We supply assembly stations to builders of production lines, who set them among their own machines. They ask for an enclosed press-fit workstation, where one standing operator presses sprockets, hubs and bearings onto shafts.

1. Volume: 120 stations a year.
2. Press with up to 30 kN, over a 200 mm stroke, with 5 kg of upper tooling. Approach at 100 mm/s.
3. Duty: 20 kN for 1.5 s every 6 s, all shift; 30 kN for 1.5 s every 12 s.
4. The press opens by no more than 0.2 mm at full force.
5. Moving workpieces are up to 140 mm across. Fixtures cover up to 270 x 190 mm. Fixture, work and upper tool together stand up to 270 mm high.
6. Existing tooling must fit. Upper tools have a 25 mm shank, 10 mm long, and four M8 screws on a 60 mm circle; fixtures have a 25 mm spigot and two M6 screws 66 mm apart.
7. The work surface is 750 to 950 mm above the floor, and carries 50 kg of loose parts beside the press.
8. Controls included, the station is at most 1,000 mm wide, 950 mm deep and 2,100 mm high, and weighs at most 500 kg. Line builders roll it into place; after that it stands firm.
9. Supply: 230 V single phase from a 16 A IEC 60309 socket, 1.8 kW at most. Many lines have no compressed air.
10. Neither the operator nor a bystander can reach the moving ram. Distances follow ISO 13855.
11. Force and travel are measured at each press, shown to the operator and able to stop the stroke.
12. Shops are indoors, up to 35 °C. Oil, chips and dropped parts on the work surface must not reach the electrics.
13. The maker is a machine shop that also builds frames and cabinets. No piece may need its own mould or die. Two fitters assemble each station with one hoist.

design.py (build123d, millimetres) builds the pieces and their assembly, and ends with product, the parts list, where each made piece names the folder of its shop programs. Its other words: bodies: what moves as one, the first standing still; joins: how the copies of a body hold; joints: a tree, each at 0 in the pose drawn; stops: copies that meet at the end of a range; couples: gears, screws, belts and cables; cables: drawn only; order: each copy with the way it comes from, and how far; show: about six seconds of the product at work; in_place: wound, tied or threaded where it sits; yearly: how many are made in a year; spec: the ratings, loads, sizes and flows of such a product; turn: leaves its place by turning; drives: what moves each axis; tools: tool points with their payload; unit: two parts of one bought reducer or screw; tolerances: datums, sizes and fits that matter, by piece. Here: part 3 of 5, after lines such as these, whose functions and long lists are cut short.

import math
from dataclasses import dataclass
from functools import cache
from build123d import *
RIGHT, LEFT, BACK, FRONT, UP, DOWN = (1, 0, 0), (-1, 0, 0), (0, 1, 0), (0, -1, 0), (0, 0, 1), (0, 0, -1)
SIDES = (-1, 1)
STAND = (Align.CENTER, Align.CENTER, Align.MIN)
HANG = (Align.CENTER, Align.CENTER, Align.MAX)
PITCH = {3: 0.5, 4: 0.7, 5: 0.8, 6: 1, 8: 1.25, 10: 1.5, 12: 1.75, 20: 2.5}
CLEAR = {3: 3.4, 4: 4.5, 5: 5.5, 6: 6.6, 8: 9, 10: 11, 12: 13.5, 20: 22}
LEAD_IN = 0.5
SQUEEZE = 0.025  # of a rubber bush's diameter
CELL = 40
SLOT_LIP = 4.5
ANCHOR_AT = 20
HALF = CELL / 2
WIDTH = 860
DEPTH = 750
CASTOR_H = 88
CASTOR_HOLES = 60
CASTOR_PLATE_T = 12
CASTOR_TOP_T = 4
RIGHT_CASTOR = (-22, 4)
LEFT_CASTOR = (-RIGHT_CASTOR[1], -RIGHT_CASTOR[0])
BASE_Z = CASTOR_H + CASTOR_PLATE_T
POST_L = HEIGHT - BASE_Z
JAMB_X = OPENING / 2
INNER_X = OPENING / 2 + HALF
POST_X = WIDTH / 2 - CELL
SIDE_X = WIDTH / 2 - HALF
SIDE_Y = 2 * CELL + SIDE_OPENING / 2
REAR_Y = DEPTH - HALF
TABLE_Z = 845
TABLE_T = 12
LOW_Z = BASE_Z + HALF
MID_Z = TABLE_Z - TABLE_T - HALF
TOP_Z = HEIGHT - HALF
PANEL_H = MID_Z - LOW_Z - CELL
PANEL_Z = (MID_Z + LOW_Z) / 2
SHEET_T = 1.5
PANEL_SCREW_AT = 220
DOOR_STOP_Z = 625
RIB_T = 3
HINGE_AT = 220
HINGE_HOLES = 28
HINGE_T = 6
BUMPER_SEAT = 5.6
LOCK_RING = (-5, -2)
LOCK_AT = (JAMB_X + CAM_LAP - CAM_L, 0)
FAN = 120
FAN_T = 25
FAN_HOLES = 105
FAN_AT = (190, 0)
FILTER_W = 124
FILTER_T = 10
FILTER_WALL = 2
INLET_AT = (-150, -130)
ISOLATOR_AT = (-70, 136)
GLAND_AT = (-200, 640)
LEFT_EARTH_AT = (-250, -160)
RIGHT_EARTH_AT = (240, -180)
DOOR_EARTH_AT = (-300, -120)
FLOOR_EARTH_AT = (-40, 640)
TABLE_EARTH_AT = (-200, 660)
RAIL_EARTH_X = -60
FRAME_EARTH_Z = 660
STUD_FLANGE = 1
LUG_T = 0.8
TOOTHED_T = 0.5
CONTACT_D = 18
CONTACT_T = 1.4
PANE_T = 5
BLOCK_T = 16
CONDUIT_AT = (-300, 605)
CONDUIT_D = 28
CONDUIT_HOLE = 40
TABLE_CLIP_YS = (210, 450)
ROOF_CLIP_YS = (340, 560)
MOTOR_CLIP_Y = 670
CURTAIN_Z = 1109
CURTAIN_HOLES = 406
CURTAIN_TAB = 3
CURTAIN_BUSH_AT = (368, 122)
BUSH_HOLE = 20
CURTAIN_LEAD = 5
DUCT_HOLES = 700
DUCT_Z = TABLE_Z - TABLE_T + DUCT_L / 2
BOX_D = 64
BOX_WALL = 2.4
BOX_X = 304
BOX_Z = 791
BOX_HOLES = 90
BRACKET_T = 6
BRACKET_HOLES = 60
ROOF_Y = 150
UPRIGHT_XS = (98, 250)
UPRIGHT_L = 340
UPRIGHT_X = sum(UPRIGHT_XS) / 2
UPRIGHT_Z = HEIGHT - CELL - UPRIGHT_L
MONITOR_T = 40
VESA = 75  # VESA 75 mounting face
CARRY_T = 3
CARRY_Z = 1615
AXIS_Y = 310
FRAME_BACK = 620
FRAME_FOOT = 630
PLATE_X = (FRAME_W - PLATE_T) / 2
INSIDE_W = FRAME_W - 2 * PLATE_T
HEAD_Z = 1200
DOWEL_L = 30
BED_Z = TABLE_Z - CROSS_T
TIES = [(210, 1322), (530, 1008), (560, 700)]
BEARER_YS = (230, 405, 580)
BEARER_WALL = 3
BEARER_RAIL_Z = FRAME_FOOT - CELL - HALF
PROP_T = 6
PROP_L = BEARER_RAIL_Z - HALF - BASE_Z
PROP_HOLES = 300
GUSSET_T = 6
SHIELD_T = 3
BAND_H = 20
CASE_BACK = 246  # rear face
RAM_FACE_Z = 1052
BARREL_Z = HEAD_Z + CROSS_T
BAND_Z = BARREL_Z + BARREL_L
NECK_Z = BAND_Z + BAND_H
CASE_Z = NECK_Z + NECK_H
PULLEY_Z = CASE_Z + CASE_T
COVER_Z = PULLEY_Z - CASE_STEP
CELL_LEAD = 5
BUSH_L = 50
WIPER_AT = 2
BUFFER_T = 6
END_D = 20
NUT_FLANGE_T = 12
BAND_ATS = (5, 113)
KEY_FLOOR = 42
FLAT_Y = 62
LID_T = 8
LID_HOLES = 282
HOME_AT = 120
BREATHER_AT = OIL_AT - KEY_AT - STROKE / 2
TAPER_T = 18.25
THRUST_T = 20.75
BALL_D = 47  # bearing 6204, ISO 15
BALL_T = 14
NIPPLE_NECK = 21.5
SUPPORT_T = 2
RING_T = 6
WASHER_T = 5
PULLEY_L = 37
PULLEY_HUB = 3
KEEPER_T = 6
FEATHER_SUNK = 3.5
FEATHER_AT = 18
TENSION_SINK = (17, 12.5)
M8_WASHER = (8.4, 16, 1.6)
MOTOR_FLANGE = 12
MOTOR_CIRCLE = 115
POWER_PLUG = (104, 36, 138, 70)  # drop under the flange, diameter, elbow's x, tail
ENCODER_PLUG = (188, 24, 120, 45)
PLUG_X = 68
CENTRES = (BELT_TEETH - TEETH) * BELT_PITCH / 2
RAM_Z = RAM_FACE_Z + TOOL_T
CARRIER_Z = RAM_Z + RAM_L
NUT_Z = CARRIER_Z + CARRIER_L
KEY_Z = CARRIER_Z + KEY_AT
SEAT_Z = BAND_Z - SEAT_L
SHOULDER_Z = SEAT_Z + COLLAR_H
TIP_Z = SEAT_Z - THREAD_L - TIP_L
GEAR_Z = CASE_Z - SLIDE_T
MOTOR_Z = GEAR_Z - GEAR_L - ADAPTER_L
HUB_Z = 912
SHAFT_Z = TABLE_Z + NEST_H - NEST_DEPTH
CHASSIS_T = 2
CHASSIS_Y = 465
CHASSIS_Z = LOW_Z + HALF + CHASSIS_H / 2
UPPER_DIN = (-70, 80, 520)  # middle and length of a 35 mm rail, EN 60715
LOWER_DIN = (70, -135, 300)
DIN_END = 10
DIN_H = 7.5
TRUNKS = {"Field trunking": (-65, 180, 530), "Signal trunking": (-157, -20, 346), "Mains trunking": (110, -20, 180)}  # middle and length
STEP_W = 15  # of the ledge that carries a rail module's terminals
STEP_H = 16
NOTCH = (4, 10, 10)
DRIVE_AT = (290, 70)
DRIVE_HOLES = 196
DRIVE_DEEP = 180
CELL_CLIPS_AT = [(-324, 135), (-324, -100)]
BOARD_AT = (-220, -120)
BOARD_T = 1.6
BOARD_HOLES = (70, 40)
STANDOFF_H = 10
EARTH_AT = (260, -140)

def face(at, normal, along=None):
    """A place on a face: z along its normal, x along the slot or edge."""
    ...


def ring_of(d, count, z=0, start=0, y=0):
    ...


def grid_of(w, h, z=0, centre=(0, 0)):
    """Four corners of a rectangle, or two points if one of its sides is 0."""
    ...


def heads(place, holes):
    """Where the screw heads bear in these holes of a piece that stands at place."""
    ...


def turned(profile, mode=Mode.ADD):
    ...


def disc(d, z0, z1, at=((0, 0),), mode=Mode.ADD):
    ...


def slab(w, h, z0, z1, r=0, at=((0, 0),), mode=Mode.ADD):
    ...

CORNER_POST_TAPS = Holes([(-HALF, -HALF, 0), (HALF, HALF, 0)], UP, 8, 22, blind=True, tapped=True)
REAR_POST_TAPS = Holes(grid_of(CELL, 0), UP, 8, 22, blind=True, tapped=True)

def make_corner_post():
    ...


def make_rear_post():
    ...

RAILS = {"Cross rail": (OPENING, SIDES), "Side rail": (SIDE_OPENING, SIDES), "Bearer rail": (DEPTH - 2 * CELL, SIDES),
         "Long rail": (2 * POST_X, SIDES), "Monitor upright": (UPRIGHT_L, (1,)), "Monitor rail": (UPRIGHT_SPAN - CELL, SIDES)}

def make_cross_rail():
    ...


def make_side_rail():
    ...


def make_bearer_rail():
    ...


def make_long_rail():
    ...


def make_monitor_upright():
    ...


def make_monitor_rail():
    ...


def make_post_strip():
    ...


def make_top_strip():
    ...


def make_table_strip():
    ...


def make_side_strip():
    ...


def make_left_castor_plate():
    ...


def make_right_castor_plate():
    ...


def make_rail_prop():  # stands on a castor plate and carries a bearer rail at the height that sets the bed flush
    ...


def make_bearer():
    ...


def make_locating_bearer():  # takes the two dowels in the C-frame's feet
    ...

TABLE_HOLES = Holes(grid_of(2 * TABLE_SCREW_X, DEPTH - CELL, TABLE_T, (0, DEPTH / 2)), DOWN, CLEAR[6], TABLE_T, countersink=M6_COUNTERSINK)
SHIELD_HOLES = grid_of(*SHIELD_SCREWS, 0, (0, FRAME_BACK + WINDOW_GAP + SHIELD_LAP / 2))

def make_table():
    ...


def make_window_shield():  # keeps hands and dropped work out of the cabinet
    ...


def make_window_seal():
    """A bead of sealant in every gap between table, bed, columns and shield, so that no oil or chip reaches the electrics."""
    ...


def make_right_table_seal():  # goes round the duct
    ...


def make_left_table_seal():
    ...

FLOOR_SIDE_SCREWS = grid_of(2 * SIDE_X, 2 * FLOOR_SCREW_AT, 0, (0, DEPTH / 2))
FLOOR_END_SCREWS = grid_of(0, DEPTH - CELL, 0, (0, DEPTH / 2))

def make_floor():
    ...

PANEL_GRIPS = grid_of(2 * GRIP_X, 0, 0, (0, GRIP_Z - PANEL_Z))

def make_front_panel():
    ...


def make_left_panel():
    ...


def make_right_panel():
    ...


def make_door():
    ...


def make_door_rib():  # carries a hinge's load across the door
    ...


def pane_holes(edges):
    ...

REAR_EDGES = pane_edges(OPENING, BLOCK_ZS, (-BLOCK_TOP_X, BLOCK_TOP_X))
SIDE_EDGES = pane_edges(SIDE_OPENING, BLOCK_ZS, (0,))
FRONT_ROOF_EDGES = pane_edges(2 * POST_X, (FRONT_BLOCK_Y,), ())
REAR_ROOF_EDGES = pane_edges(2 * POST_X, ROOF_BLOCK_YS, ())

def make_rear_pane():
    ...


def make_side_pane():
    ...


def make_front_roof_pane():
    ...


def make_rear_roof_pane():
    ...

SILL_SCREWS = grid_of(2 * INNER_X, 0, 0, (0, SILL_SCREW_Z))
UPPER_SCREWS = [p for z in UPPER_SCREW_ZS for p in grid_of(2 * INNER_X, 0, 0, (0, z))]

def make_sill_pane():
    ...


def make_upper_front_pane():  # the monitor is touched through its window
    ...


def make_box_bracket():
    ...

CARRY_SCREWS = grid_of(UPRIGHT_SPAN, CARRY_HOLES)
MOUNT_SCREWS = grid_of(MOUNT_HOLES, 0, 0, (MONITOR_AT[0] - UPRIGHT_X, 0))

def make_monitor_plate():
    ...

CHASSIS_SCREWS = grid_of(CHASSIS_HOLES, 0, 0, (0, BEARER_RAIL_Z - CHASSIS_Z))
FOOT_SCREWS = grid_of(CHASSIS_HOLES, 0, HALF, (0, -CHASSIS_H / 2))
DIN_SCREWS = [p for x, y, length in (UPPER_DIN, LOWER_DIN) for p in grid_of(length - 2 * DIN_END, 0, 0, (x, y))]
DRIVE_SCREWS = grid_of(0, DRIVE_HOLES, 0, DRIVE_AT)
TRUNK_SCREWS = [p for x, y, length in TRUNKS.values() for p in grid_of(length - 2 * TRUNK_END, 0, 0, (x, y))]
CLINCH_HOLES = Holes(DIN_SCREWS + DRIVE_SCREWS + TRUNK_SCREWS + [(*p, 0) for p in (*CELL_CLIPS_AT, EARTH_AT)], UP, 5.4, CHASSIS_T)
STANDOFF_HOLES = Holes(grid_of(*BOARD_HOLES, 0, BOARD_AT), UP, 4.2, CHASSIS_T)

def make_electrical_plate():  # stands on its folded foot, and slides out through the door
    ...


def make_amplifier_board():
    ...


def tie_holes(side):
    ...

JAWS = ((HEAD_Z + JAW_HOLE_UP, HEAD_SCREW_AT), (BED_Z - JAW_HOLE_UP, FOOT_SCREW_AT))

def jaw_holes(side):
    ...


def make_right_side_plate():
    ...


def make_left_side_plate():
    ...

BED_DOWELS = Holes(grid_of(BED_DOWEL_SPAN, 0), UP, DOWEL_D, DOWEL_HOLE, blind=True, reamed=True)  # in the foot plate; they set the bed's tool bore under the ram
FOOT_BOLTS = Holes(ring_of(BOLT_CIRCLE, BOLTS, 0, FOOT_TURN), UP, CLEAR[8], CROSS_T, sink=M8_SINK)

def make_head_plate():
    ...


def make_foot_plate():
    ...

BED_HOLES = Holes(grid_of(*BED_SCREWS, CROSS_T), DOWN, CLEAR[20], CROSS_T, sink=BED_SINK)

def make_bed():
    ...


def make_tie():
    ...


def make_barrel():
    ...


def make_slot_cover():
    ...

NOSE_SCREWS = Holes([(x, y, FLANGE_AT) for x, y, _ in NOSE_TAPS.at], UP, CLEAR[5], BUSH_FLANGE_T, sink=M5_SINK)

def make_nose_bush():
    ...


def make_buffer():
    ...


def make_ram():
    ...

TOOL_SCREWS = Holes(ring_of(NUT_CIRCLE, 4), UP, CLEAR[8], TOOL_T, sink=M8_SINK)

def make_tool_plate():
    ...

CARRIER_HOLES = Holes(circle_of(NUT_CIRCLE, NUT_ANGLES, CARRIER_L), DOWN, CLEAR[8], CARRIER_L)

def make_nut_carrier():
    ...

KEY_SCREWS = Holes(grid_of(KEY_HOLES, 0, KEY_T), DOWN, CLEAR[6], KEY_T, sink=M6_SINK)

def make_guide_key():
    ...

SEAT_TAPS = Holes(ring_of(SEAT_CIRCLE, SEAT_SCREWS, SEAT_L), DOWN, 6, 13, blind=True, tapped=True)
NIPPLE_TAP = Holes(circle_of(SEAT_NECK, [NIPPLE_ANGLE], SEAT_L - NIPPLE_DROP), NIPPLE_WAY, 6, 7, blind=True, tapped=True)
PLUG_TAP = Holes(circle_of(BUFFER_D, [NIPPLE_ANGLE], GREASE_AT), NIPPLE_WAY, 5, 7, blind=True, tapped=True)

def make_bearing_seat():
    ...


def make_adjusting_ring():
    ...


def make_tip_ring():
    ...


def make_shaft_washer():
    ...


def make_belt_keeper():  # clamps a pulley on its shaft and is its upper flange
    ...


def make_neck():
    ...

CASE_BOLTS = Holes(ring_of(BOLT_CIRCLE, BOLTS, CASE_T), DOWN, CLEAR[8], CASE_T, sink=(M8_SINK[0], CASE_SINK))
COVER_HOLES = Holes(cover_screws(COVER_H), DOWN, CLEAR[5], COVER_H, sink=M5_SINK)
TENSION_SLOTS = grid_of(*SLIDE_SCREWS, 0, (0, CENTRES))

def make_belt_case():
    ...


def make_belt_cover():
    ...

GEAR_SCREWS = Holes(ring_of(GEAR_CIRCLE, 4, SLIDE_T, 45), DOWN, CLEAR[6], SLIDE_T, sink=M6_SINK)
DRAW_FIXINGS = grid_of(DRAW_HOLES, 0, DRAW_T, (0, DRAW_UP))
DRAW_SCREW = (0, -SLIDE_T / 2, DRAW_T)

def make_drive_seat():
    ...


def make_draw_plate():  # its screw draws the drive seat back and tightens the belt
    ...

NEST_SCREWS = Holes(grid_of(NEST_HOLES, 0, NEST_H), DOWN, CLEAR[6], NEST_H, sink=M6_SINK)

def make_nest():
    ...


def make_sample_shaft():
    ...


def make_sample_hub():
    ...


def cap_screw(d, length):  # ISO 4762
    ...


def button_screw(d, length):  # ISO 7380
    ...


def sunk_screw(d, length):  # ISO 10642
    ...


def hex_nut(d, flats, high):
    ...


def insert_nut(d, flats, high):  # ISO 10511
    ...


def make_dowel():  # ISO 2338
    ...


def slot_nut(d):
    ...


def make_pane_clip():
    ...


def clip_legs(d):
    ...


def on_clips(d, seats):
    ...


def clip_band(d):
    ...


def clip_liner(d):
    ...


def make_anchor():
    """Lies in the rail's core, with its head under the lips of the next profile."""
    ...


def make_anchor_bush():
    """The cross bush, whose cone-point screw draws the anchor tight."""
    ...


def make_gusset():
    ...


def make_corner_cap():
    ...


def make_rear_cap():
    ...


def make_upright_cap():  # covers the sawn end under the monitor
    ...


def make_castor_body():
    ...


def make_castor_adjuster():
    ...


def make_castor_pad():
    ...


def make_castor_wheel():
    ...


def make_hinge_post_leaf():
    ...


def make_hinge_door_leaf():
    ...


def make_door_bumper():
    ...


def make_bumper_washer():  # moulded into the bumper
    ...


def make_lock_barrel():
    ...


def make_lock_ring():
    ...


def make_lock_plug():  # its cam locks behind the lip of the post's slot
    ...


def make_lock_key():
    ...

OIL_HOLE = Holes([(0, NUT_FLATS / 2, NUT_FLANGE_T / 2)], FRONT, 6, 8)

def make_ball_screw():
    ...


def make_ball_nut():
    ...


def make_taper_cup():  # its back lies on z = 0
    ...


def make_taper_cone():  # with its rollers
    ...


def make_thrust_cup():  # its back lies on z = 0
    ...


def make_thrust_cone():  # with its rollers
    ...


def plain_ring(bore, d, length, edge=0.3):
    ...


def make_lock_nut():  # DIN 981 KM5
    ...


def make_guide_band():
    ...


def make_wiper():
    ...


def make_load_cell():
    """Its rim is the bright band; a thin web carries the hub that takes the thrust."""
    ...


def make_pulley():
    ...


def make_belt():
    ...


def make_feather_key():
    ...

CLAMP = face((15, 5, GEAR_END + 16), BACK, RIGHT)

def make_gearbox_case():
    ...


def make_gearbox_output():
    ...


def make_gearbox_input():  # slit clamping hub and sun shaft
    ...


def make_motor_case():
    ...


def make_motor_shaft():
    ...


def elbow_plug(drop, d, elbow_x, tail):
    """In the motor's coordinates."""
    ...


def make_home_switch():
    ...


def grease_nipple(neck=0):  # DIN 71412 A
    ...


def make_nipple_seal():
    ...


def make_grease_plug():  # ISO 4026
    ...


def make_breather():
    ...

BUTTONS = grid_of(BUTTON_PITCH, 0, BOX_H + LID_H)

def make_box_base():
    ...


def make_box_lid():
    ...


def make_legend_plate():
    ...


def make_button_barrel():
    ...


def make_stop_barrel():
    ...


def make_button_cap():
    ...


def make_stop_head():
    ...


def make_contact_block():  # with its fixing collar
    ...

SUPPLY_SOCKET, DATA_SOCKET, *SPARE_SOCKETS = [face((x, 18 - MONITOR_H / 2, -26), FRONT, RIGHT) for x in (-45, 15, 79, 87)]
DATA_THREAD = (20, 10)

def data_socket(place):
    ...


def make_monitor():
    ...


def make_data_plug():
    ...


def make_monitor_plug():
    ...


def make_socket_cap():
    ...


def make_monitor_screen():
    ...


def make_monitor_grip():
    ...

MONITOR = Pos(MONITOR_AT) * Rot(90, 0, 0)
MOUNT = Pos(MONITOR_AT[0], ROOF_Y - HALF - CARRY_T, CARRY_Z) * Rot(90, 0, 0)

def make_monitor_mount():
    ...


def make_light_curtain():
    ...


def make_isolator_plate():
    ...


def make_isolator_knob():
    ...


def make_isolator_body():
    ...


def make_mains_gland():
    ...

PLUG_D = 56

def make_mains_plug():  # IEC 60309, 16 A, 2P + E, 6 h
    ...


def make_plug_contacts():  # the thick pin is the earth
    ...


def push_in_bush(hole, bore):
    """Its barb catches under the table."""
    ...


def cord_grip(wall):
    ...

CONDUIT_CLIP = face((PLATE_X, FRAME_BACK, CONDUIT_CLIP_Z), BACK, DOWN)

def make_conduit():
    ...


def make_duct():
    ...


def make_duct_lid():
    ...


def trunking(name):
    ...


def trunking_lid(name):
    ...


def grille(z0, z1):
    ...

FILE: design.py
def make_filter_guard():
    with BuildPart() as guard:
        slab(FAN, FAN, 0, FILTER_WALL, 4)
        grille(0, FILTER_WALL)
        disc(CLEAR[4], 0, FILTER_WALL, grid_of(FAN_HOLES, FAN_HOLES), Mode.SUBTRACT)
    return guard.part


def make_filter_mat():
    with BuildPart() as mat:
        slab(FAN, FAN, FILTER_WALL, FILTER_T - FILTER_WALL, 36)
    return mat.part


def make_filter_cover():  # clips over the guard
    with BuildPart() as cover:
        slab(FILTER_W, FILTER_W, 0, FILTER_T, 6)
        slab(FAN, FAN, 0, FILTER_T - FILTER_WALL, 4, mode=Mode.SUBTRACT)
        grille(FILTER_T - FILTER_WALL, FILTER_T)
    return cover.part


def make_fan():
    with BuildPart() as fan:
        slab(FAN, FAN, 0, FAN_T, 6)
        disc(FAN - 5, 0, FAN_T, mode=Mode.SUBTRACT)
        disc(CLEAR[4], 0, FAN_T, grid_of(FAN_HOLES, FAN_HOLES), Mode.SUBTRACT)
        disc(44, 2, FAN_T)
        slab(FAN - 2, 6, FAN_T - 2, FAN_T)
        with Locations((0, 0, FAN_T / 2)), PolarLocations(36, 7):
            Box(36, 20, 1.5, rotation=(40, 0, 0))
    return fan.part


def din_rail(length):
    with BuildPart() as din:
        slab(length, 27, 0, DIN_H)
        slab(length, 35, DIN_H - 1, DIN_H)
        slab(length, 25, 1, DIN_H, mode=Mode.SUBTRACT)
        disc(CLEAR[4], 0, 1, grid_of(length - 2 * DIN_END, 0), Mode.SUBTRACT)
    return din.part


# Width, height and depth of what clips on the rails, its terminals in a row, and where it sits
MODULES = {"Terminals": (25, 56, 48, 4), "Earth terminals": (50, 56, 48, 8), "Fuse terminals": (66, 72, 60, 8), "Socket terminals": (105, 72, 60, 7),
           "Power supply": (40, 125, 117, 3), "Mains filter": (70, 90, 73, 5), "Breaker": (36, 84, 76, 2), "Contactor": (45, 78, 88, 4),
           "Safety relay": (45, 100, 116, 7), "Stop relay": (22.5, 100, 116, 4), "Controller": (140, 100, 82, 14)}
MODULES_AT = {"Socket terminals": (UPPER_DIN, [-258]), "Controller": (UPPER_DIN, [-132]), "Safety relay": (UPPER_DIN, [-36]), "Stop relay": (UPPER_DIN, [0]),
              "Contactor": (UPPER_DIN, [60, 108]), "Breaker": (UPPER_DIN, [153]),
              "Fuse terminals": (LOWER_DIN, [-35]), "Power supply": (LOWER_DIN, [32]), "Mains filter": (LOWER_DIN, [93]), "Earth terminals": (LOWER_DIN, [157]), "Terminals": (LOWER_DIN, [197])}
CONTROLLER_SOCKET = Pos(-40, 0, MODULES["Controller"][2])
FIELD_PLUG_H = 22


def module_case(w, h, deep, ways):
    ledge = deep - STEP_H
    slab(w, h, DIN_H - 3, ledge)
    slab(w, h - 2 * STEP_W, ledge, deep)
    slab(w, 34, 0, DIN_H, mode=Mode.SUBTRACT)  # the claws catch under the rail's lips
    slab(w, 35, DIN_H - 1, DIN_H, mode=Mode.SUBTRACT)
    with Locations((0, 0, ledge)), GridLocations(w / ways, h - NOTCH[1], ways, 2):
        Box(*NOTCH, align=HANG, mode=Mode.SUBTRACT)


def din_module(name):
    with BuildPart() as module:
        module_case(*MODULES[name])
    return module.part


def make_controller():
    with BuildPart() as module:
        module_case(*MODULES["Controller"])
        data_socket(CONTROLLER_SOCKET)
    return module.part


def make_field_plug():
    with BuildPart() as plug:
        slab(14, 18, 0, FIELD_PLUG_H, 1)
        Box(*NOTCH, align=HANG)
    return plug.part


def make_servo_drive():
    with BuildPart() as drive:
        slab(90, DRIVE_HOLES + 14, 0, 2, 3)
        slab(90, 180, 2, DRIVE_DEEP - 10)
        slab(4, 180, 12, DRIVE_DEEP, at=[(18 + 7 * k, 0) for k in range(4)], mode=Mode.SUBTRACT)  # fins
        slab(14, 36, DRIVE_DEEP - 10, DRIVE_DEEP, at=grid_of(30, 100, 0, (-18, 0)))  # keyed plugs with screen clamps
        disc(CLEAR[4], 0, 2, grid_of(0, DRIVE_HOLES), Mode.SUBTRACT)
    return drive.part


def make_clinch_nut():
    with BuildPart() as nut:
        turned([(4, -0.9), (CLINCH_HOLES.d, -0.9), (CLINCH_HOLES.d, 0), (7.9, 0), (7.9, 2), (4, 2)])
    return nut.part


def make_earth_stud():  # its bare flange carries the whole lug
    with BuildPart() as stud:
        turned([(0, 0), (12, 0), (12, STUD_FLANGE), (4, STUD_FLANGE), (4, 10, 0.4), (0, 10)])
    return stud.part


def ring_lug(hole, d):
    with BuildPart() as lug:
        disc(d, 0, LUG_T)
        slab(5, 12, 0, LUG_T, at=[(0, 6)])
        slab(5, 8, 0, 4, at=[(0, 14)])
        disc(hole, 0, LUG_T, mode=Mode.SUBTRACT)
    return lug.part


def make_earth_lug():  # lies on bare metal
    return ring_lug(4.3, 8.5)


def make_rail_earth_lug():
    return ring_lug(6.4, 12)


def make_toothed_washer():
    with BuildPart() as washer:
        disc(8, 0, TOOTHED_T)
        disc(1.4, 0, TOOTHED_T, ring_of(8, 8), Mode.SUBTRACT)
        disc(4.3, 0, TOOTHED_T, mode=Mode.SUBTRACT)
    return washer.part


def make_contact_washer():  # bridges the slot under the lug; its teeth cut through the anodising of both lips
    with BuildPart() as washer:
        disc(CONTACT_D, 0, CONTACT_T)
        disc(6.4, 0, CONTACT_T, mode=Mode.SUBTRACT)
        with PolarLocations(CONTACT_D / 2, 16):
            Box(6, 0.8, 0.3, align=STAND, mode=Mode.SUBTRACT)
    return washer.part


# ---------------------------------------------------------------- places

def on_axis(z):
    return Pos(0, AXIS_Y, z)


def on_motor(z):
    return Pos(0, AXIS_Y + CENTRES, z)


def lifted(places, z):
    return [p * Pos(0, 0, z) for p in places]


def spread(places, points):
    return [place * Pos(p) for place in places for p in points]


OVER = Rot(180, 0, 0)
CORNERS = [Pos(x, y, 0) * Rot(0, 0, turn) for x, y, turn in ((-POST_X, CELL, -90), (POST_X, CELL, 0), (-POST_X, DEPTH - CELL, 180), (POST_X, DEPTH - CELL, 90))]
CORNER_POSTS = lifted(CORNERS[:2], BASE_Z)
REAR_POSTS = [Pos(s * POST_X, REAR_Y, BASE_Z) for s in SIDES]
CASTORS = [Pos((c * Pos(at)).position) * Rot(0, 0, turn) for c, at, turn in zip(CORNERS, (LEFT_CASTOR, RIGHT_CASTOR, RIGHT_CASTOR, LEFT_CASTOR), (90, 180, 270, 270))]
POST_SCREWS = [p * Pos(0, 0, -CASTOR_PLATE_T) * OVER for p in spread(CORNER_POSTS, CORNER_POST_TAPS.at) + spread(REAR_POSTS, REAR_POST_TAPS.at)]
CASTOR_SCREWS = [p * OVER for p in spread(CASTORS, grid_of(CASTOR_HOLES, CASTOR_HOLES, CASTOR_H - CASTOR_TOP_T))]
LEVELS = ((LOW_Z, UP), (MID_Z, UP), (TOP_Z, DOWN))  # with the side that the connectors are tightened from
# Each connector's bush lies along the slot that its head sits in, so that the head catches under both lips
RAIL_PLACES = {
    "Cross rail": [face((0, y, z), RIGHT, mouth) for z, mouth in LEVELS for y in (HALF, REAR_Y)] + [face((0, CHASSIS_Y - HALF, BEARER_RAIL_Z), RIGHT, BACK)],
    "Side rail": [face((s * SIDE_X, SIDE_Y, z), BACK, mouth) for z, mouth in LEVELS for s in SIDES],
    "Bearer rail": [face((s * INNER_X, DEPTH / 2, BEARER_RAIL_Z), BACK, DOWN) for s in SIDES],
    "Long rail": [face((0, ROOF_Y, TOP_Z), RIGHT, BACK), face((0, CHASSIS_Y + HALF, LOW_Z), RIGHT, BACK)],
    "Monitor upright": [face((x, ROOF_Y, UPRIGHT_Z + UPRIGHT_L / 2), UP, RIGHT) for x in UPRIGHT_XS],
    "Monitor rail": [face((UPRIGHT_X, ROOF_Y, UPRIGHT_Z + HALF), RIGHT, DOWN)],
}
# What each rail's ends are anchored to
RAIL_HOSTS = {
    "Cross rail": [("Corner post-1", "Corner post-2"), ("Rear post-1", "Rear post-2")] * 3 + [("Bearer rail-1", "Bearer rail-2")],
    "Side rail": [("Corner post-1", "Rear post-1"), ("Corner post-2", "Rear post-2")] * 3,
    "Bearer rail": [("Corner post-1", "Rear post-1"), ("Corner post-2", "Rear post-2")],
    "Long rail": [("Side rail-5", "Side rail-6"), ("Side rail-1", "Side rail-2")],
    "Monitor upright": [("Long rail-1",)] * 2,
    "Monitor rail": [("Monitor upright-1", "Monitor upright-2")],
}
ANCHORS = [(f"{name}-{k + 1}", host, place * face((0, 0, end * RAILS[name][0] / 2), (0, 0, end), RIGHT))
           for name, places in RAIL_PLACES.items() for k, place in enumerate(places) for end, host in zip(RAILS[name][1], RAIL_HOSTS[name][k])]
STRIP_PLACES = {
    "Post strip": [(f"Corner post-{k + 1}", face((*at, BASE_Z + POST_L / 2), UP, out)) for k, s in enumerate(SIDES)
                   for at, out in (((s * INNER_X, 0), FRONT), ((s * WIDTH / 2, CELL + HALF), (s, 0, 0)))],
    "Top strip": [("Cross rail-5", face((0, 0, TOP_Z), RIGHT, FRONT))],
    "Table strip": [("Cross rail-3", face((0, 0, MID_Z), RIGHT, FRONT))],
    "Side strip": [(f"Side rail-{first + k}", face((s * WIDTH / 2, SIDE_Y, z), BACK, (s, 0, 0))) for first, z in ((3, MID_Z), (5, TOP_Z)) for k, s in enumerate(SIDES)],
}

FRONT_PANEL = face((0, 0, PANEL_Z), FRONT, RIGHT)
LEFT_PANEL = face((-WIDTH / 2, SIDE_Y, PANEL_Z), LEFT, FRONT)
RIGHT_PANEL = face((WIDTH / 2, SIDE_Y, PANEL_Z), RIGHT, BACK)
DOOR = face((0, DEPTH, PANEL_Z), BACK, LEFT)
HINGES = spread([DOOR], grid_of(0, 2 * HINGE_AT, 0, (-JAMB_X, 0)))
DOOR_SCREWS = spread(HINGES, grid_of(0, HINGE_HOLES, 0, (HALF, 0)))
LOCK = DOOR * Pos(LOCK_AT)
DOOR_STOP = face((-JAMB_X, REAR_Y, DOOR_STOP_Z), RIGHT, UP)
MAINS_PLUG = face((40, 880, PLUG_D / 2), LEFT, BACK)
ISOLATOR = LEFT_PANEL * Pos(ISOLATOR_AT)
GLAND = face((*GLAND_AT, BASE_Z - SHEET_T), DOWN, RIGHT)
INSIDE = Pos(0, 0, -SHEET_T) * OVER
AIR_FILTERS = [RIGHT_PANEL * Pos(FAN_AT), LEFT_PANEL * Pos(INLET_AT)]
FAN_SCREWS, INLET_SCREWS = [spread([p], grid_of(FAN_HOLES, FAN_HOLES)) for p in AIR_FILTERS]
CHASSIS = face((0, CHASSIS_Y, CHASSIS_Z), BACK, LEFT)
CHASSIS_FACE = CHASSIS * Pos(0, 0, CHASSIS_T)
BOARD = CHASSIS_FACE * Pos(*BOARD_AT, STANDOFF_H)
EARTH_STUDS = [panel * Pos(at) * INSIDE for panel, at in ((FRONT_PANEL, LEFT_EARTH_AT), (LEFT_PANEL, LEFT_EARTH_AT), (RIGHT_PANEL, RIGHT_EARTH_AT), (DOOR, DOOR_EARTH_AT))]
RAIL_EARTH = face((RAIL_EARTH_X, CHASSIS_Y + CELL, LOW_Z), BACK, LEFT)
# Where each earth lug lies: on the four studs, the floor, the table, the C-frame, the electrical plate and the profiles
EARTHS = [*lifted(EARTH_STUDS, STUD_FLANGE), face((*FLOOR_EARTH_AT, BASE_Z), UP, LEFT), face((*TABLE_EARTH_AT, TABLE_Z - TABLE_T), DOWN, RIGHT),
          face((-PLATE_X, FRAME_BACK, FRAME_EARTH_Z), BACK, RIGHT), CHASSIS_FACE * Pos(EARTH_AT), RAIL_EARTH * Pos(0, 0, CONTACT_T) * Rot(0, 0, -90)]
CELL_CLIPS = [CHASSIS_FACE * Pos(p) * Rot(0, 0, 90) for p in CELL_CLIPS_AT]
GEAR_FIXINGS = [p for points, t in ((DIN_SCREWS, 1), (DRIVE_SCREWS, 2), (TRUNK_SCREWS, SHEET_T), (CELL_CLIPS_AT, clip_legs(CELL_LEAD))) for p in lifted(spread([CHASSIS_FACE], points), t)]
TRUNK_PLACES = {name: CHASSIS_FACE * Pos(x, y) for name, (x, y, _) in TRUNKS.items()}
SHIELD = Pos(0, 0, TABLE_Z - TABLE_T - SHIELD_T)
ROOF = Pos(0, 0, TOP_Z + BLOCK_T / 2)
PANES = [(face((0, REAR_Y + BLOCK_T / 2, 0), BACK, LEFT), REAR_EDGES), *[(face((s * (SIDE_X + BLOCK_T / 2), SIDE_Y, 0), (s, 0, 0), (0, s, 0)), SIDE_EDGES) for s in SIDES],
         (ROOF, FRONT_ROOF_EDGES), (ROOF, REAR_ROOF_EDGES)]
PANE_CLIPS = [pane * Pos(0, 0, -BLOCK_T / 2) * face(p, way, Vector(UP).cross(Vector(way))) for pane, edges in PANES for p, way in edges]
CLIP_HOSTS = (["Rear post-2"] * 4 + ["Rear post-1"] * 4 + ["Cross rail-6"] * 2 + ["Rear post-1"] * 4 + ["Corner post-1"] * 4 + ["Side rail-5"]
              + ["Corner post-2"] * 4 + ["Rear post-2"] * 4 + [f"Side rail-{k}" for k in (6, 5, 6, 5, 5, 6, 6)])
PANE_SCREWS = [p for pane, edges in PANES for p in heads(pane, pane_holes(edges))]
BRACKETS = [Pos(s * BOX_X, 0, BOX_Z - BRACKET_T) * Rot(0, 0, 180) for s in SIDES]
BOXES = [Pos(s * BOX_X, -BRACKET_T - BOX_D / 2, BOX_Z) for s in SIDES]
LEFT_START, RESET, STOP, RIGHT_START = spread(BOXES, BUTTONS)
PUSH_BUTTONS = {"left start": LEFT_START, "reset": RESET, "right start": RIGHT_START}
CARRY = face((UPRIGHT_X, ROOF_Y - HALF, CARRY_Z), FRONT, RIGHT)
VESA_SCREWS = [p * OVER for p in spread([MONITOR], grid_of(VESA, VESA, -MONITOR_T - 3))]
CURTAINS = [face((s * INNER_X, CELL, CURTAIN_Z), BACK, UP) for s in SIDES]
FRONT_GUARD = face((0, CELL, 0), BACK, LEFT)
DUCT = face((INNER_X, DEPTH - CELL, DUCT_Z), FRONT, UP)
BEARERS = [Pos(0, y, FRAME_FOOT - HALF) for y in BEARER_YS]
GUSSETS = [face((s * INNER_X, y, BEARER_RAIL_Z + HALF), UP, way) for y, way in ((CELL, BACK), (DEPTH - CELL, FRONT)) for s in SIDES]
PROPS = [face((s * INNER_X, y, BASE_Z + PROP_L / 2), way, UP) for y, way in ((CELL, BACK), (DEPTH - CELL, FRONT)) for s in SIDES]
SIDE_PLATES = [face((s * PLATE_X, 0, 0), RIGHT, BACK) for s in SIDES]
CROSS_PLATES = [on_axis(HEAD_Z), on_axis(BED_Z) * OVER]

TIE_SCREWS = [p for plate, s in zip(SIDE_PLATES, SIDES) for p in heads(plate, tie_holes(s))]
JAW_SCREWS = [p for plate, s in zip(SIDE_PLATES, SIDES) for p in heads(plate, jaw_holes(s))]
# Each dowel's middle, with the piece that it is driven into
DOWELS = [*[(f"{plate} side plate-1", face((s * INSIDE_W / 2, AXIS_Y, z), RIGHT)) for plate, s in zip(("Left", "Right"), SIDES) for z, _ in JAWS],
          *[("Foot plate-1", p) for p in spread([on_axis(BED_Z)], BED_DOWELS.at)],
          *[(f"{plate} side plate-1", Pos(s * PLATE_X, BEARER_YS[1], FRAME_FOOT)) for plate, s in zip(("Left", "Right"), SIDES)]]
KEY = face((0, AXIS_Y + KEY_FLOOR, KEY_Z), BACK, UP)
SLOT_COVER = face((0, AXIS_Y + FLAT_Y, KEY_Z), BACK, UP)
THRUST_BEARING = on_axis(SHOULDER_Z + THRUST_T) * OVER
RETURN_BEARING = on_axis(BAND_Z - TAPER_T)
PULLEYS = [on_axis(PULLEY_Z), on_motor(PULLEY_Z)]
SHAFT_SCREWS = lifted(PULLEYS, PULLEY_L + KEEPER_T) + [on_axis(TIP_Z - WASHER_T) * OVER]
LONG_NIPPLE, = heads(on_axis(SEAT_Z), NIPPLE_TAP)
GREASE_PLUG, = lifted(heads(on_axis(SEAT_Z), PLUG_TAP), -LEAD_IN)
DRAW_PLATE = face((0, AXIS_Y + CASE_BACK, CASE_Z), BACK, LEFT)
ACROSS = Rot(0, 0, 90)

# Seats of the slot nuts on the profiles' faces, by what they hold
SEATS = {
    "floor": [Pos(0, 0, BASE_Z) * face(p, DOWN, slot) for points, slot in ((FLOOR_SIDE_SCREWS, BACK), (FLOOR_END_SCREWS, RIGHT)) for p in points],
    "panels": [panel * face((x * PANEL_SCREW_AT, s * PANEL_H / 2, -HALF), (0, -s, 0), RIGHT) for panel in (FRONT_PANEL, LEFT_PANEL, RIGHT_PANEL) for s in SIDES for x in SIDES],
    "chassis": spread([CHASSIS], CHASSIS_SCREWS) + [CHASSIS * face(p, BACK, RIGHT) for p in FOOT_SCREWS],
    "bearers": [p * ACROSS for p in spread(BEARERS, grid_of(2 * INNER_X, 0, -HALF))],
    "gussets": [p * seat for seat in (Pos(HALF, 0), face((0, 0, HALF), RIGHT, UP)) for p in GUSSETS],
    "table": spread([Pos(0, 0, TABLE_Z - 2 * TABLE_T)], TABLE_HOLES.at),
    "boxes": [face((s * BOX_X + x * BRACKET_HOLES / 2, 0, MID_Z), FRONT, RIGHT) for s in SIDES for x in SIDES],
    "monitor": [p * ACROSS for p in spread([CARRY], CARRY_SCREWS)],
    "curtains": spread(CURTAINS, grid_of(CURTAIN_HOLES, 0)),
    "duct": spread([DUCT], grid_of(DUCT_HOLES, 0)),
    "hinges": [p * ACROSS for p in spread(HINGES, grid_of(0, HINGE_HOLES, 0, (-HALF, 0)))],
    "bumpers": [p * Pos(JAMB_X - SIDE_X, 0) * ACROSS for p in HINGES],
    "table clips": [face((s * POST_X, y, MID_Z), (-s, 0, 0), (0, s, 0)) for s in SIDES for y in TABLE_CLIP_YS],
    "roof clips": [face((POST_X, y, TOP_Z), LEFT, BACK) for y in ROOF_CLIP_YS],
    "props": spread(PROPS, grid_of(PROP_HOLES, 0)),
    "motor clip": [face((-JAMB_X, MOTOR_CLIP_Y, BEARER_RAIL_Z), RIGHT, BACK)],
    "front panes": [p * ACROSS for p in spread([FRONT_GUARD], SILL_SCREWS + UPPER_SCREWS)],
}
MOTOR_CLIP = SEATS["motor clip"][0] * Rot(0, 0, -90)
SLOT_NUTS = [(use, seat) for use, seats in SEATS.items() for seat in seats]


def on_din(module):
    din, xs = MODULES_AT[module]
    return [CHASSIS_FACE * Pos(x, din[1]) for x in xs]


def ledge(module, row, way, copy=0):
    """On the electrical plate: the mouth of terminal number way, from 0, in a rail module's upper (1) or lower (-1) row."""
    (w, h, deep, ways), (din, xs) = MODULES[module], MODULES_AT[module]
    return Vector(xs[copy] + (way + 0.5) * w / ways - w / 2, din[1] + row * (h - NOTCH[1]) / 2, deep - STEP_H)


FIELD_PLUGS = {lead: ledge("Socket terminals", 1, k) for k, lead in enumerate(("fan", "monitor", "right curtain", "right box", "home", "left curtain", "left box"))}
DATA_PLUGS = [MONITOR * DATA_SOCKET, on_din("Controller")[0] * CONTROLLER_SOCKET]


def copies(piece, places):
    return [place * piece for place in places]


if __name__ == "__main__":
    assembly = Compound(children=[
        *copies(make_corner_post(), CORNER_POSTS),  # Corner post
        *copies(make_rear_post(), REAR_POSTS),  # Rear post
        *copies(make_cross_rail(), RAIL_PLACES["Cross rail"]),  # Cross rail
        *copies(make_side_rail(), RAIL_PLACES["Side rail"]),  # Side rail
        *copies(make_bearer_rail(), RAIL_PLACES["Bearer rail"]),  # Bearer rail
        *copies(make_long_rail(), RAIL_PLACES["Long rail"]),  # Long rail
        *copies(make_monitor_upright(), RAIL_PLACES["Monitor upright"]),  # Monitor upright
        *copies(make_monitor_rail(), RAIL_PLACES["Monitor rail"]),  # Monitor rail
        *copies(make_anchor(), [p for _, _, p in ANCHORS]),  # Anchor
        *copies(make_anchor_bush(), [p * face((0, 0, -ANCHOR_AT), RIGHT, UP) for _, _, p in ANCHORS]),  # Anchor bush
        *copies(make_post_strip(), [p for _, p in STRIP_PLACES["Post strip"]]),  # Post strip
        *copies(make_top_strip(), [p for _, p in STRIP_PLACES["Top strip"]]),  # Top strip
        *copies(make_table_strip(), [p for _, p in STRIP_PLACES["Table strip"]]),  # Table strip
        *copies(make_side_strip(), [p for _, p in STRIP_PLACES["Side strip"]]),  # Side strip
        *copies(make_corner_cap(), lifted(CORNER_POSTS, POST_L)),  # Corner cap
        *copies(make_rear_cap(), lifted(REAR_POSTS, POST_L)),  # Rear cap
        *copies(make_upright_cap(), [Pos(x, ROOF_Y, UPRIGHT_Z) * OVER for x in UPRIGHT_XS]),  # Upright cap
        *copies(slot_nut(6), lifted([p for _, p in SLOT_NUTS], -SLOT_LIP)),  # Slot nut
        RAIL_EARTH * Pos(0, 0, -SLOT_LIP) * slot_nut(6),  # Earth slot nut-1
        *copies(make_left_castor_plate(), lifted(CORNERS[::3], CASTOR_H)),  # Left castor plate
        *copies(make_right_castor_plate(), lifted(CORNERS[1:3], CASTOR_H)),  # Right castor plate
        *copies(sunk_screw(8, 30), POST_SCREWS),  # Post screw
        *copies(make_castor_body(), CASTORS),  # Castor body
        *copies(make_castor_adjuster(), CASTORS),  # Castor adjuster
        *copies(make_castor_pad(), CASTORS),  # Castor pad
        *copies(make_castor_wheel(), CASTORS),  # Castor wheel
        *copies(cap_screw(6, 14), CASTOR_SCREWS),  # Castor screw
        Pos(0, 0, BASE_Z - SHEET_T) * make_floor(),  # Floor-1
        *copies(button_screw(6, 12), lifted(SEATS["floor"], SHEET_T)),  # Floor screw
        FRONT_PANEL * make_front_panel(),  # Front panel-1
        LEFT_PANEL * make_left_panel(),  # Left panel-1
        RIGHT_PANEL * make_right_panel(),  # Right panel-1
        *copies(button_screw(6, 12), lifted(SEATS["panels"], SHEET_T)),  # Panel screw
        ISOLATOR * make_isolator_plate(),  # Isolator plate-1
        ISOLATOR * make_isolator_knob(),  # Isolator knob-1
        ISOLATOR * make_isolator_body(),  # Isolator body-1
        GLAND * make_mains_gland(),  # Mains gland-1
        GLAND * INSIDE * hex_nut(20, 26, 6),  # Gland nut-1
        MAINS_PLUG * make_mains_plug(),  # Mains plug-1
        MAINS_PLUG * make_plug_contacts(),  # Plug contacts-1
        RIGHT_PANEL * Pos(FAN_AT) * INSIDE * make_fan(),  # Fan-1
        *copies(make_filter_guard(), AIR_FILTERS),  # Filter guard
        *copies(make_filter_mat(), AIR_FILTERS),  # Filter mat
        *copies(make_filter_cover(), AIR_FILTERS),  # Filter cover
        *copies(button_screw(4, 35), lifted(FAN_SCREWS, FILTER_WALL)),  # Fan screw
        *copies(button_screw(4, 10), lifted(INLET_SCREWS, FILTER_WALL)),  # Inlet screw
        *copies(insert_nut(4, 7, 5), lifted([p * INSIDE for p in FAN_SCREWS], FAN_T) + [p * INSIDE for p in INLET_SCREWS]),  # Fan nut
        DOOR * make_door(),  # Door-1
        *copies(make_door_rib(), [p * INSIDE for p in spread([DOOR], grid_of(0, 2 * HINGE_AT))]),  # Door rib
        DOOR_STOP * make_pane_clip(),  # Door stop-1
        *copies(make_door_bumper(), [p * OVER for p in SEATS["bumpers"]]),  # Door bumper
        *copies(make_bumper_washer(), [p * OVER for p in SEATS["bumpers"]]),  # Bumper washer
        *copies(button_screw(6, 16), lifted(SEATS["bumpers"], BUMPER_SEAT)),  # Bumper screw
        *copies(make_hinge_post_leaf(), HINGES),  # Hinge post leaf
        *copies(make_hinge_door_leaf(), HINGES),  # Hinge door leaf
        *copies(button_screw(6, 16), lifted(SEATS["hinges"], HINGE_T)),  # Hinge screw
        *copies(button_screw(6, 20), lifted(DOOR_SCREWS, HINGE_T)),  # Door screw
        *copies(insert_nut(6, 10, 7), lifted([p * INSIDE for p in DOOR_SCREWS], RIB_T)),  # Door nut
        LOCK * make_lock_barrel(),  # Lock barrel-1
        LOCK * Pos(0, 0, -SHEET_T - LOCK_RING[1]) * make_lock_ring(),  # Lock ring-1
        LOCK * make_lock_plug(),  # Lock plug-1
        LOCK * make_lock_key(),  # Lock key-1
        CHASSIS * make_electrical_plate(),  # Electrical plate-1
        *copies(button_screw(6, 12), lifted(SEATS["chassis"], CHASSIS_T)),  # Chassis screw
        CHASSIS_FACE * Pos(UPPER_DIN[:2]) * din_rail(UPPER_DIN[2]),  # DIN rail-1
        CHASSIS_FACE * Pos(LOWER_DIN[:2]) * din_rail(LOWER_DIN[2]),  # Short DIN rail-1
        *copies(din_module("Terminals"), on_din("Terminals")),  # Terminals
        *copies(din_module("Earth terminals"), on_din("Earth terminals")),  # Earth terminals
        *copies(din_module("Fuse terminals"), on_din("Fuse terminals")),  # Fuse terminals
        *copies(din_module("Socket terminals"), on_din("Socket terminals")),  # Socket terminals
        *copies(din_module("Power supply"), on_din("Power supply")),  # Power supply
        *copies(din_module("Mains filter"), on_din("Mains filter")),  # Mains filter
        *copies(din_module("Breaker"), on_din("Breaker")),  # Breaker
        *copies(din_module("Contactor"), on_din("Contactor")),  # Contactor
        *copies(din_module("Safety relay"), on_din("Safety relay")),  # Safety relay
        *copies(din_module("Stop relay"), on_din("Stop relay")),  # Stop relay
        *copies(make_controller(), on_din("Controller")),  # Controller
        *copies(make_field_plug(), spread([CHASSIS_FACE], FIELD_PLUGS.values())),  # Field plug
        CHASSIS_FACE * Pos(DRIVE_AT) * make_servo_drive(),  # Servo drive-1
        TRUNK_PLACES["Field trunking"] * trunking("Field trunking"),  # Field trunking-1
        TRUNK_PLACES["Field trunking"] * trunking_lid("Field trunking"),  # Field trunking lid-1
        TRUNK_PLACES["Signal trunking"] * trunking("Signal trunking"),  # Signal trunking-1
        TRUNK_PLACES["Signal trunking"] * trunking_lid("Signal trunking"),  # Signal trunking lid-1
        TRUNK_PLACES["Mains trunking"] * trunking("Mains trunking"),  # Mains trunking-1
        TRUNK_PLACES["Mains trunking"] * trunking_lid("Mains trunking"),  # Mains trunking lid-1
        *copies(make_earth_stud(), EARTH_STUDS),  # Earth stud
        *copies(make_earth_lug(), EARTHS[:8]),  # Earth lug
        *copies(make_toothed_washer(), lifted(EARTHS[:8], LUG_T)),  # Toothed washer
        *copies(hex_nut(4, 7, 3.2), lifted(EARTHS[:5], TOOTHED_T + LUG_T)),  # Earth nut
        EARTHS[4] * INSIDE * button_screw(4, 8),  # Floor earth screw-1
        *copies(button_screw(4, 6), lifted(EARTHS[5:8], TOOTHED_T + LUG_T)),  # Earth screw
        RAIL_EARTH * make_contact_washer(),  # Contact washer-1
        EARTHS[8] * make_rail_earth_lug(),  # Rail earth lug-1
        EARTHS[8] * Pos(0, 0, LUG_T) * button_screw(6, 12),  # Rail earth screw-1
        *copies(make_clinch_nut(), heads(CHASSIS, CLINCH_HOLES)),  # Clinch nut
        *copies(button_screw(4, 6), GEAR_FIXINGS),  # Unit screw
        *copies(plain_ring(3, STANDOFF_HOLES.d, CHASSIS_T + STANDOFF_H, 0.1), spread([CHASSIS], STANDOFF_HOLES.at)),  # Standoff
        BOARD * make_amplifier_board(),  # Amplifier board-1
        *copies(button_screw(3, 6), spread([BOARD], grid_of(*BOARD_HOLES, BOARD_T))),  # Board screw
        *copies(make_gusset(), GUSSETS),  # Gusset
        *copies(button_screw(6, 16), lifted(SEATS["gussets"], GUSSET_T)),  # Gusset screw
        *copies(make_rail_prop(), PROPS),  # Rail prop
        *copies(button_screw(6, 16), lifted(SEATS["props"], PROP_T)),  # Prop screw
        *copies(make_bearer(), BEARERS[::2]),  # Bearer
        BEARERS[1] * make_locating_bearer(),  # Locating bearer-1
        *copies(cap_screw(6, 12), lifted(SEATS["bearers"], BEARER_WALL)),  # Bearer screw
        Pos(0, 0, TABLE_Z - TABLE_T) * make_table(),  # Table-1
        *copies(sunk_screw(6, 20), lifted(SEATS["table"], TABLE_T)),  # Table screw
        SHIELD * make_window_shield(),  # Window shield-1
        *copies(button_screw(4, 8), [p * OVER for p in spread([SHIELD], SHIELD_HOLES)]),  # Shield screw
        Pos(0, 0, TABLE_Z - TABLE_T) * make_window_seal(),  # Window seal-1
        Pos(0, 0, TABLE_Z - TABLE_T) * make_left_table_seal(),  # Left table seal-1
        Pos(0, 0, TABLE_Z - TABLE_T) * make_right_table_seal(),  # Right table seal-1
        SIDE_PLATES[0] * make_left_side_plate(),  # Left side plate-1
        SIDE_PLATES[1] * make_right_side_plate(),  # Right side plate-1
        *copies(make_tie(), [face((-INSIDE_W / 2, *p), RIGHT) for p in TIES]),  # Tie
        *copies(cap_screw(12, 40), TIE_SCREWS),  # Tie screw
        CROSS_PLATES[0] * make_head_plate(),  # Head plate-1
        CROSS_PLATES[1] * make_foot_plate(),  # Foot plate-1
        *copies(cap_screw(8, 35), JAW_SCREWS),  # Jaw screw
        *copies(make_dowel(), lifted([p for _, p in DOWELS], -DOWEL_L / 2)),  # Dowel
        on_axis(BED_Z) * make_bed(),  # Bed-1
        *copies(cap_screw(20, 45), heads(on_axis(BED_Z), BED_HOLES)),  # Bed screw
        *copies(cap_screw(10, 25), [p * OVER for p in spread(BEARERS[::2], grid_of(2 * PLATE_X, 0, HALF - BEARER_WALL))]),  # Frame screw
        on_axis(HEAD_Z + WIPER_AT) * make_wiper(),  # Wiper-1
        on_axis(HEAD_Z) * make_nose_bush(),  # Nose bush-1
        *copies(cap_screw(5, 12), heads(on_axis(HEAD_Z), NOSE_SCREWS)),  # Nose screw
        *copies(make_buffer(), [on_axis(HEAD_Z + BUSH_L), on_axis(SEAT_Z - BUFFER_T)]),  # Buffer
        on_axis(BARREL_Z) * make_barrel(),  # Barrel-1
        *copies(cap_screw(8, 45), heads(on_axis(HEAD_Z), FOOT_BOLTS)),  # Barrel screw
        SLOT_COVER * make_slot_cover(),  # Slot cover-1
        *copies(button_screw(5, 16), spread([SLOT_COVER], grid_of(LID_HOLES, 0, LID_T))),  # Slot cover screw
        SLOT_COVER * Pos(HOME_AT, 0, LID_T) * make_home_switch(),  # Home switch-1
        SLOT_COVER * Pos(BREATHER_AT, 0, LID_T) * make_breather(),  # Breather-1
        *copies(grease_nipple(), heads(on_axis(NUT_Z), OIL_HOLE) + lifted([SLOT_COVER], LID_T)),  # Grease nipple
        LONG_NIPPLE * grease_nipple(NIPPLE_NECK),  # Bearing nipple-1
        LONG_NIPPLE * Pos(0, 0, NIPPLE_NECK - 2) * make_nipple_seal(),  # Nipple seal-1
        GREASE_PLUG * make_grease_plug(),  # Grease plug-1
        on_axis(RAM_Z) * make_ram(),  # Ram-1
        on_axis(RAM_FACE_Z) * make_tool_plate(),  # Tool plate-1
        *copies(cap_screw(8, 25), heads(on_axis(RAM_FACE_Z), TOOL_SCREWS)),  # Tool screw
        on_axis(CARRIER_Z) * make_nut_carrier(),  # Nut carrier-1
        *copies(make_guide_band(), [on_axis(CARRIER_Z + z) for z in BAND_ATS]),  # Guide band
        KEY * make_guide_key(),  # Guide key-1
        *copies(cap_screw(6, 20), heads(KEY, KEY_SCREWS)),  # Key screw
        on_axis(NUT_Z) * make_ball_nut(),  # Ball nut-1
        *copies(cap_screw(8, 160), heads(on_axis(CARRIER_Z + NUT_FLANGE_T), CARRIER_HOLES)),  # Carrier screw
        on_axis(SHOULDER_Z) * make_ball_screw(),  # Ball screw-1
        on_axis(TIP_Z) * make_tip_ring(),  # Tip ring-1
        on_axis(SEAT_Z) * make_bearing_seat(),  # Bearing seat-1
        THRUST_BEARING * make_thrust_cup(),  # Thrust cup-1
        THRUST_BEARING * make_thrust_cone(),  # Thrust cone-1
        RETURN_BEARING * make_taper_cup(),  # Taper cup-1
        RETURN_BEARING * make_taper_cone(),  # Taper cone-1
        on_axis(BAND_Z) * make_adjusting_ring(),  # Adjusting ring-1
        on_axis(BAND_Z + RING_T) * make_lock_nut(),  # Lock nut-1
        on_axis(BAND_Z) * make_load_cell(),  # Load cell-1
        *copies(cap_screw(6, 30), heads(on_axis(SEAT_Z + BAND_H), SEAT_TAPS)),  # Cell screw
        on_axis(NECK_Z) * make_neck(),  # Neck-1
        on_axis(CASE_Z) * make_belt_case(),  # Belt case-1
        *copies(cap_screw(8, 110), heads(on_axis(CASE_Z), CASE_BOLTS)),  # Case screw
        on_axis(PULLEY_Z - BALL_T - SUPPORT_T) * plain_ring(END_D + 0.1, 28, SUPPORT_T, 0.1),  # Support ring-1
        on_axis(PULLEY_Z - BALL_T) * plain_ring(28.7, BALL_D, BALL_T),  # Pulley bearing outer-1
        on_axis(PULLEY_Z - BALL_T) * plain_ring(END_D, 28.6, BALL_T),  # Pulley bearing inner-1
        on_motor(GEAR_Z) * make_drive_seat(),  # Drive seat-1
        *copies(plain_ring(*M8_WASHER, 0.1), spread([on_axis(PULLEY_Z - TENSION_SINK[1])], TENSION_SLOTS)),  # Tension washer
        *copies(cap_screw(8, 25), spread([on_axis(PULLEY_Z - TENSION_SINK[1] + M8_WASHER[2])], TENSION_SLOTS)),  # Tension screw
        DRAW_PLATE * make_draw_plate(),  # Draw plate-1
        *copies(cap_screw(6, 16), spread([DRAW_PLATE], DRAW_FIXINGS)),  # Draw plate screw
        DRAW_PLATE * Pos(DRAW_SCREW) * cap_screw(6, 30),  # Draw screw-1
        on_motor(GEAR_Z) * make_gearbox_case(),  # Gearbox case-1
        on_motor(GEAR_Z) * make_gearbox_output(),  # Gearbox output-1
        on_motor(GEAR_Z) * make_gearbox_input(),  # Gearbox input-1
        on_motor(GEAR_Z) * CLAMP * cap_screw(5, 16),  # Clamp screw-1
        *copies(cap_screw(6, 16), heads(on_motor(GEAR_Z), GEAR_SCREWS)),  # Gearbox screw
        on_motor(MOTOR_Z) * make_motor_case(),  # Motor case-1
        on_motor(MOTOR_Z) * make_motor_shaft(),  # Motor shaft-1
        *copies(cap_screw(8, 25), spread([on_motor(MOTOR_Z - MOTOR_FLANGE) * OVER], ring_of(MOTOR_CIRCLE, 4, 0, 45))),  # Motor screw
        on_motor(MOTOR_Z) * elbow_plug(*POWER_PLUG),  # Power plug-1
        on_motor(MOTOR_Z) * elbow_plug(*ENCODER_PLUG),  # Encoder plug-1
        *copies(make_feather_key(), [p * face((END_D / 2 - FEATHER_SUNK, 0, FEATHER_AT), RIGHT, UP) for p in PULLEYS]),  # Feather key
        *copies(make_pulley(), PULLEYS),  # Pulley
        *copies(make_belt_keeper(), lifted(PULLEYS, PULLEY_L)),  # Belt keeper
        on_axis(TIP_Z) * OVER * make_shaft_washer(),  # Shaft washer-1
        *copies(sunk_screw(6, 16), SHAFT_SCREWS),  # Shaft screw
        on_axis(PULLEY_Z + (PULLEY_L + PULLEY_HUB) / 2) * make_belt(),  # Belt-1
        on_axis(COVER_Z) * make_belt_cover(),  # Belt cover-1
        *copies(cap_screw(5, 55), heads(on_axis(COVER_Z), COVER_HOLES)),  # Cover screw
        on_axis(TABLE_Z) * make_nest(),  # Nest-1
        *copies(cap_screw(6, 25), heads(on_axis(TABLE_Z), NEST_SCREWS)),  # Nest screw
        on_axis(SHAFT_Z) * make_sample_shaft(),  # Sample shaft-1
        on_axis(HUB_Z) * make_sample_hub(),  # Sample hub-1
        Pos(*CONDUIT_AT, TABLE_Z) * push_in_bush(CONDUIT_HOLE, CONDUIT_D * (1 - SQUEEZE)),  # Conduit bush-1
        Pos(0, 0, 0) * make_conduit(),  # Conduit-1
        *copies(clip_band(CONDUIT_D), on_clips(CONDUIT_D, [CONDUIT_CLIP])),  # Conduit clip
        *copies(clip_liner(CONDUIT_D), on_clips(CONDUIT_D, [CONDUIT_CLIP])),  # Conduit clip liner
        *copies(clip_band(CELL_LEAD), on_clips(CELL_LEAD, CELL_CLIPS)),  # Sensor clip
        *copies(clip_liner(CELL_LEAD), on_clips(CELL_LEAD, CELL_CLIPS)),  # Sensor clip liner
        *copies(clip_band(12), on_clips(12, [*SEATS["table clips"], MOTOR_CLIP])),  # Table clip
        *copies(clip_liner(12), on_clips(12, [*SEATS["table clips"], MOTOR_CLIP])),  # Table clip liner
        *copies(clip_band(25), on_clips(25, SEATS["roof clips"])),  # Roof clip
        *copies(clip_liner(25), on_clips(25, SEATS["roof clips"])),  # Roof clip liner
        *copies(button_screw(6, 12), lifted([*SEATS["table clips"], *SEATS["roof clips"], CONDUIT_CLIP, MOTOR_CLIP], clip_legs(CONDUIT_D))),  # Clip screw
        *copies(push_in_bush(BUSH_HOLE, CURTAIN_LEAD), [Pos(s * CURTAIN_BUSH_AT[0], CURTAIN_BUSH_AT[1], TABLE_Z) for s in SIDES]),  # Cable bush
        *copies(make_light_curtain(), CURTAINS),  # Light curtain
        *copies(button_screw(6, 12), lifted(SEATS["curtains"], CURTAIN_TAB)),  # Curtain screw
        DUCT * make_duct(),  # Duct-1
        DUCT * make_duct_lid(),  # Duct lid-1
        *copies(button_screw(6, 12), lifted(SEATS["duct"], SHEET_T)),  # Duct screw
        CARRY * make_monitor_plate(),  # Monitor plate-1
        *copies(button_screw(6, 12), lifted(SEATS["monitor"], CARRY_T)),  # Monitor plate screw
        MOUNT * make_monitor_mount(),  # Monitor mount-1

        *copies(button_screw(6, 10), [p * OVER for p in spread([CARRY], MOUNT_SCREWS)]),  # Mount screw
        MONITOR * make_monitor(),  # Monitor-1
        MONITOR * make_monitor_screen(),  # Monitor screen-1
        *copies(make_monitor_grip(), [MONITOR, MONITOR * Rot(0, 0, 180)]),  # Monitor grip
        MONITOR * SUPPLY_SOCKET * make_monitor_plug(),  # Monitor plug-1
        *copies(make_socket_cap(), [MONITOR * p for p in SPARE_SOCKETS]),  # Socket cap
        *copies(make_data_plug(), DATA_PLUGS),  # Data plug
        *copies(button_screw(4, 10), VESA_SCREWS),  # Monitor screw
        *copies(make_box_bracket(), BRACKETS),  # Box bracket
        *copies(sunk_screw(6, 16), lifted(SEATS["boxes"], BRACKET_T)),  # Bracket screw
        *copies(cord_grip(BOX_WALL), [p * OVER for p in BOXES]),  # Box grip
        *copies(cord_grip(SHEET_T), spread([FRONT_PANEL], PANEL_GRIPS)),  # Panel grip
        *copies(make_box_base(), BOXES),  # Box base
        *copies(button_screw(4, 8), spread(BOXES, grid_of(BOX_HOLES, 0, BOX_WALL))),  # Box screw
        *copies(make_box_lid(), BOXES),  # Box lid
        *copies(make_legend_plate(), [*PUSH_BUTTONS.values(), STOP]),  # Legend plate
        *copies(make_button_barrel(), PUSH_BUTTONS.values()),  # Button barrel
        *copies(make_button_cap(), PUSH_BUTTONS.values()),  # Button cap
        *copies(make_contact_block(), PUSH_BUTTONS.values()),  # Button contacts
        STOP * make_stop_barrel(),  # Stop barrel-1
        STOP * make_stop_head(),  # Stop head-1
        STOP * make_contact_block(),  # Stop contacts-1
        *copies(make_pane_clip(), PANE_CLIPS),  # Pane clip
        PANES[0][0] * make_rear_pane(),  # Rear pane-1
        *copies(make_side_pane(), [p for p, _ in PANES[1:3]]),  # Side pane
        ROOF * make_front_roof_pane(),  # Front roof pane-1
        ROOF * make_rear_roof_pane(),  # Rear roof pane-1
        FRONT_GUARD * make_sill_pane(),  # Sill pane-1
        FRONT_GUARD * make_upper_front_pane(),  # Upper front pane-1
        *copies(button_screw(6, 16), lifted(SEATS["front panes"], PANE_T)),  # Front pane screw
        *copies(button_screw(5, 16), PANE_SCREWS),  # Pane screw
    ])


# ---------------------------------------------------------------- product

def made(material, finish, *names, **more):
    return {name: {"folder": name.lower().replace(" ", "_"), "material": material, "finish": finish, **more} for name in names}


def bought(name, material, finish, grams, threads=(), **more):
    return {"bought": name, "material": material, "finish": finish, "grams": grams, **({"threads": list(threads)} if threads else {}), **more}


def thread(d, z0, z1, at=((0, 0),), male=False, pitch=None, place=Location()):
    return [{"male": male, "d": d, "pitch": pitch or PITCH[d], **{end: tuple((place * Pos(*p[:2], z)).position) for end, z in (("from", z0), ("to", z1))}} for p in at]


def plug_thread(plug, male):
    return thread(plug[1] - 8, 0, 12, male=male, pitch=1.27, place=face((PLUG_X, 0, -plug[0]), RIGHT))


def data_thread(male, place=Location()):
    return thread(DATA_THREAD[0], 0, DATA_THREAD[1], male=male, pitch=1, place=place)
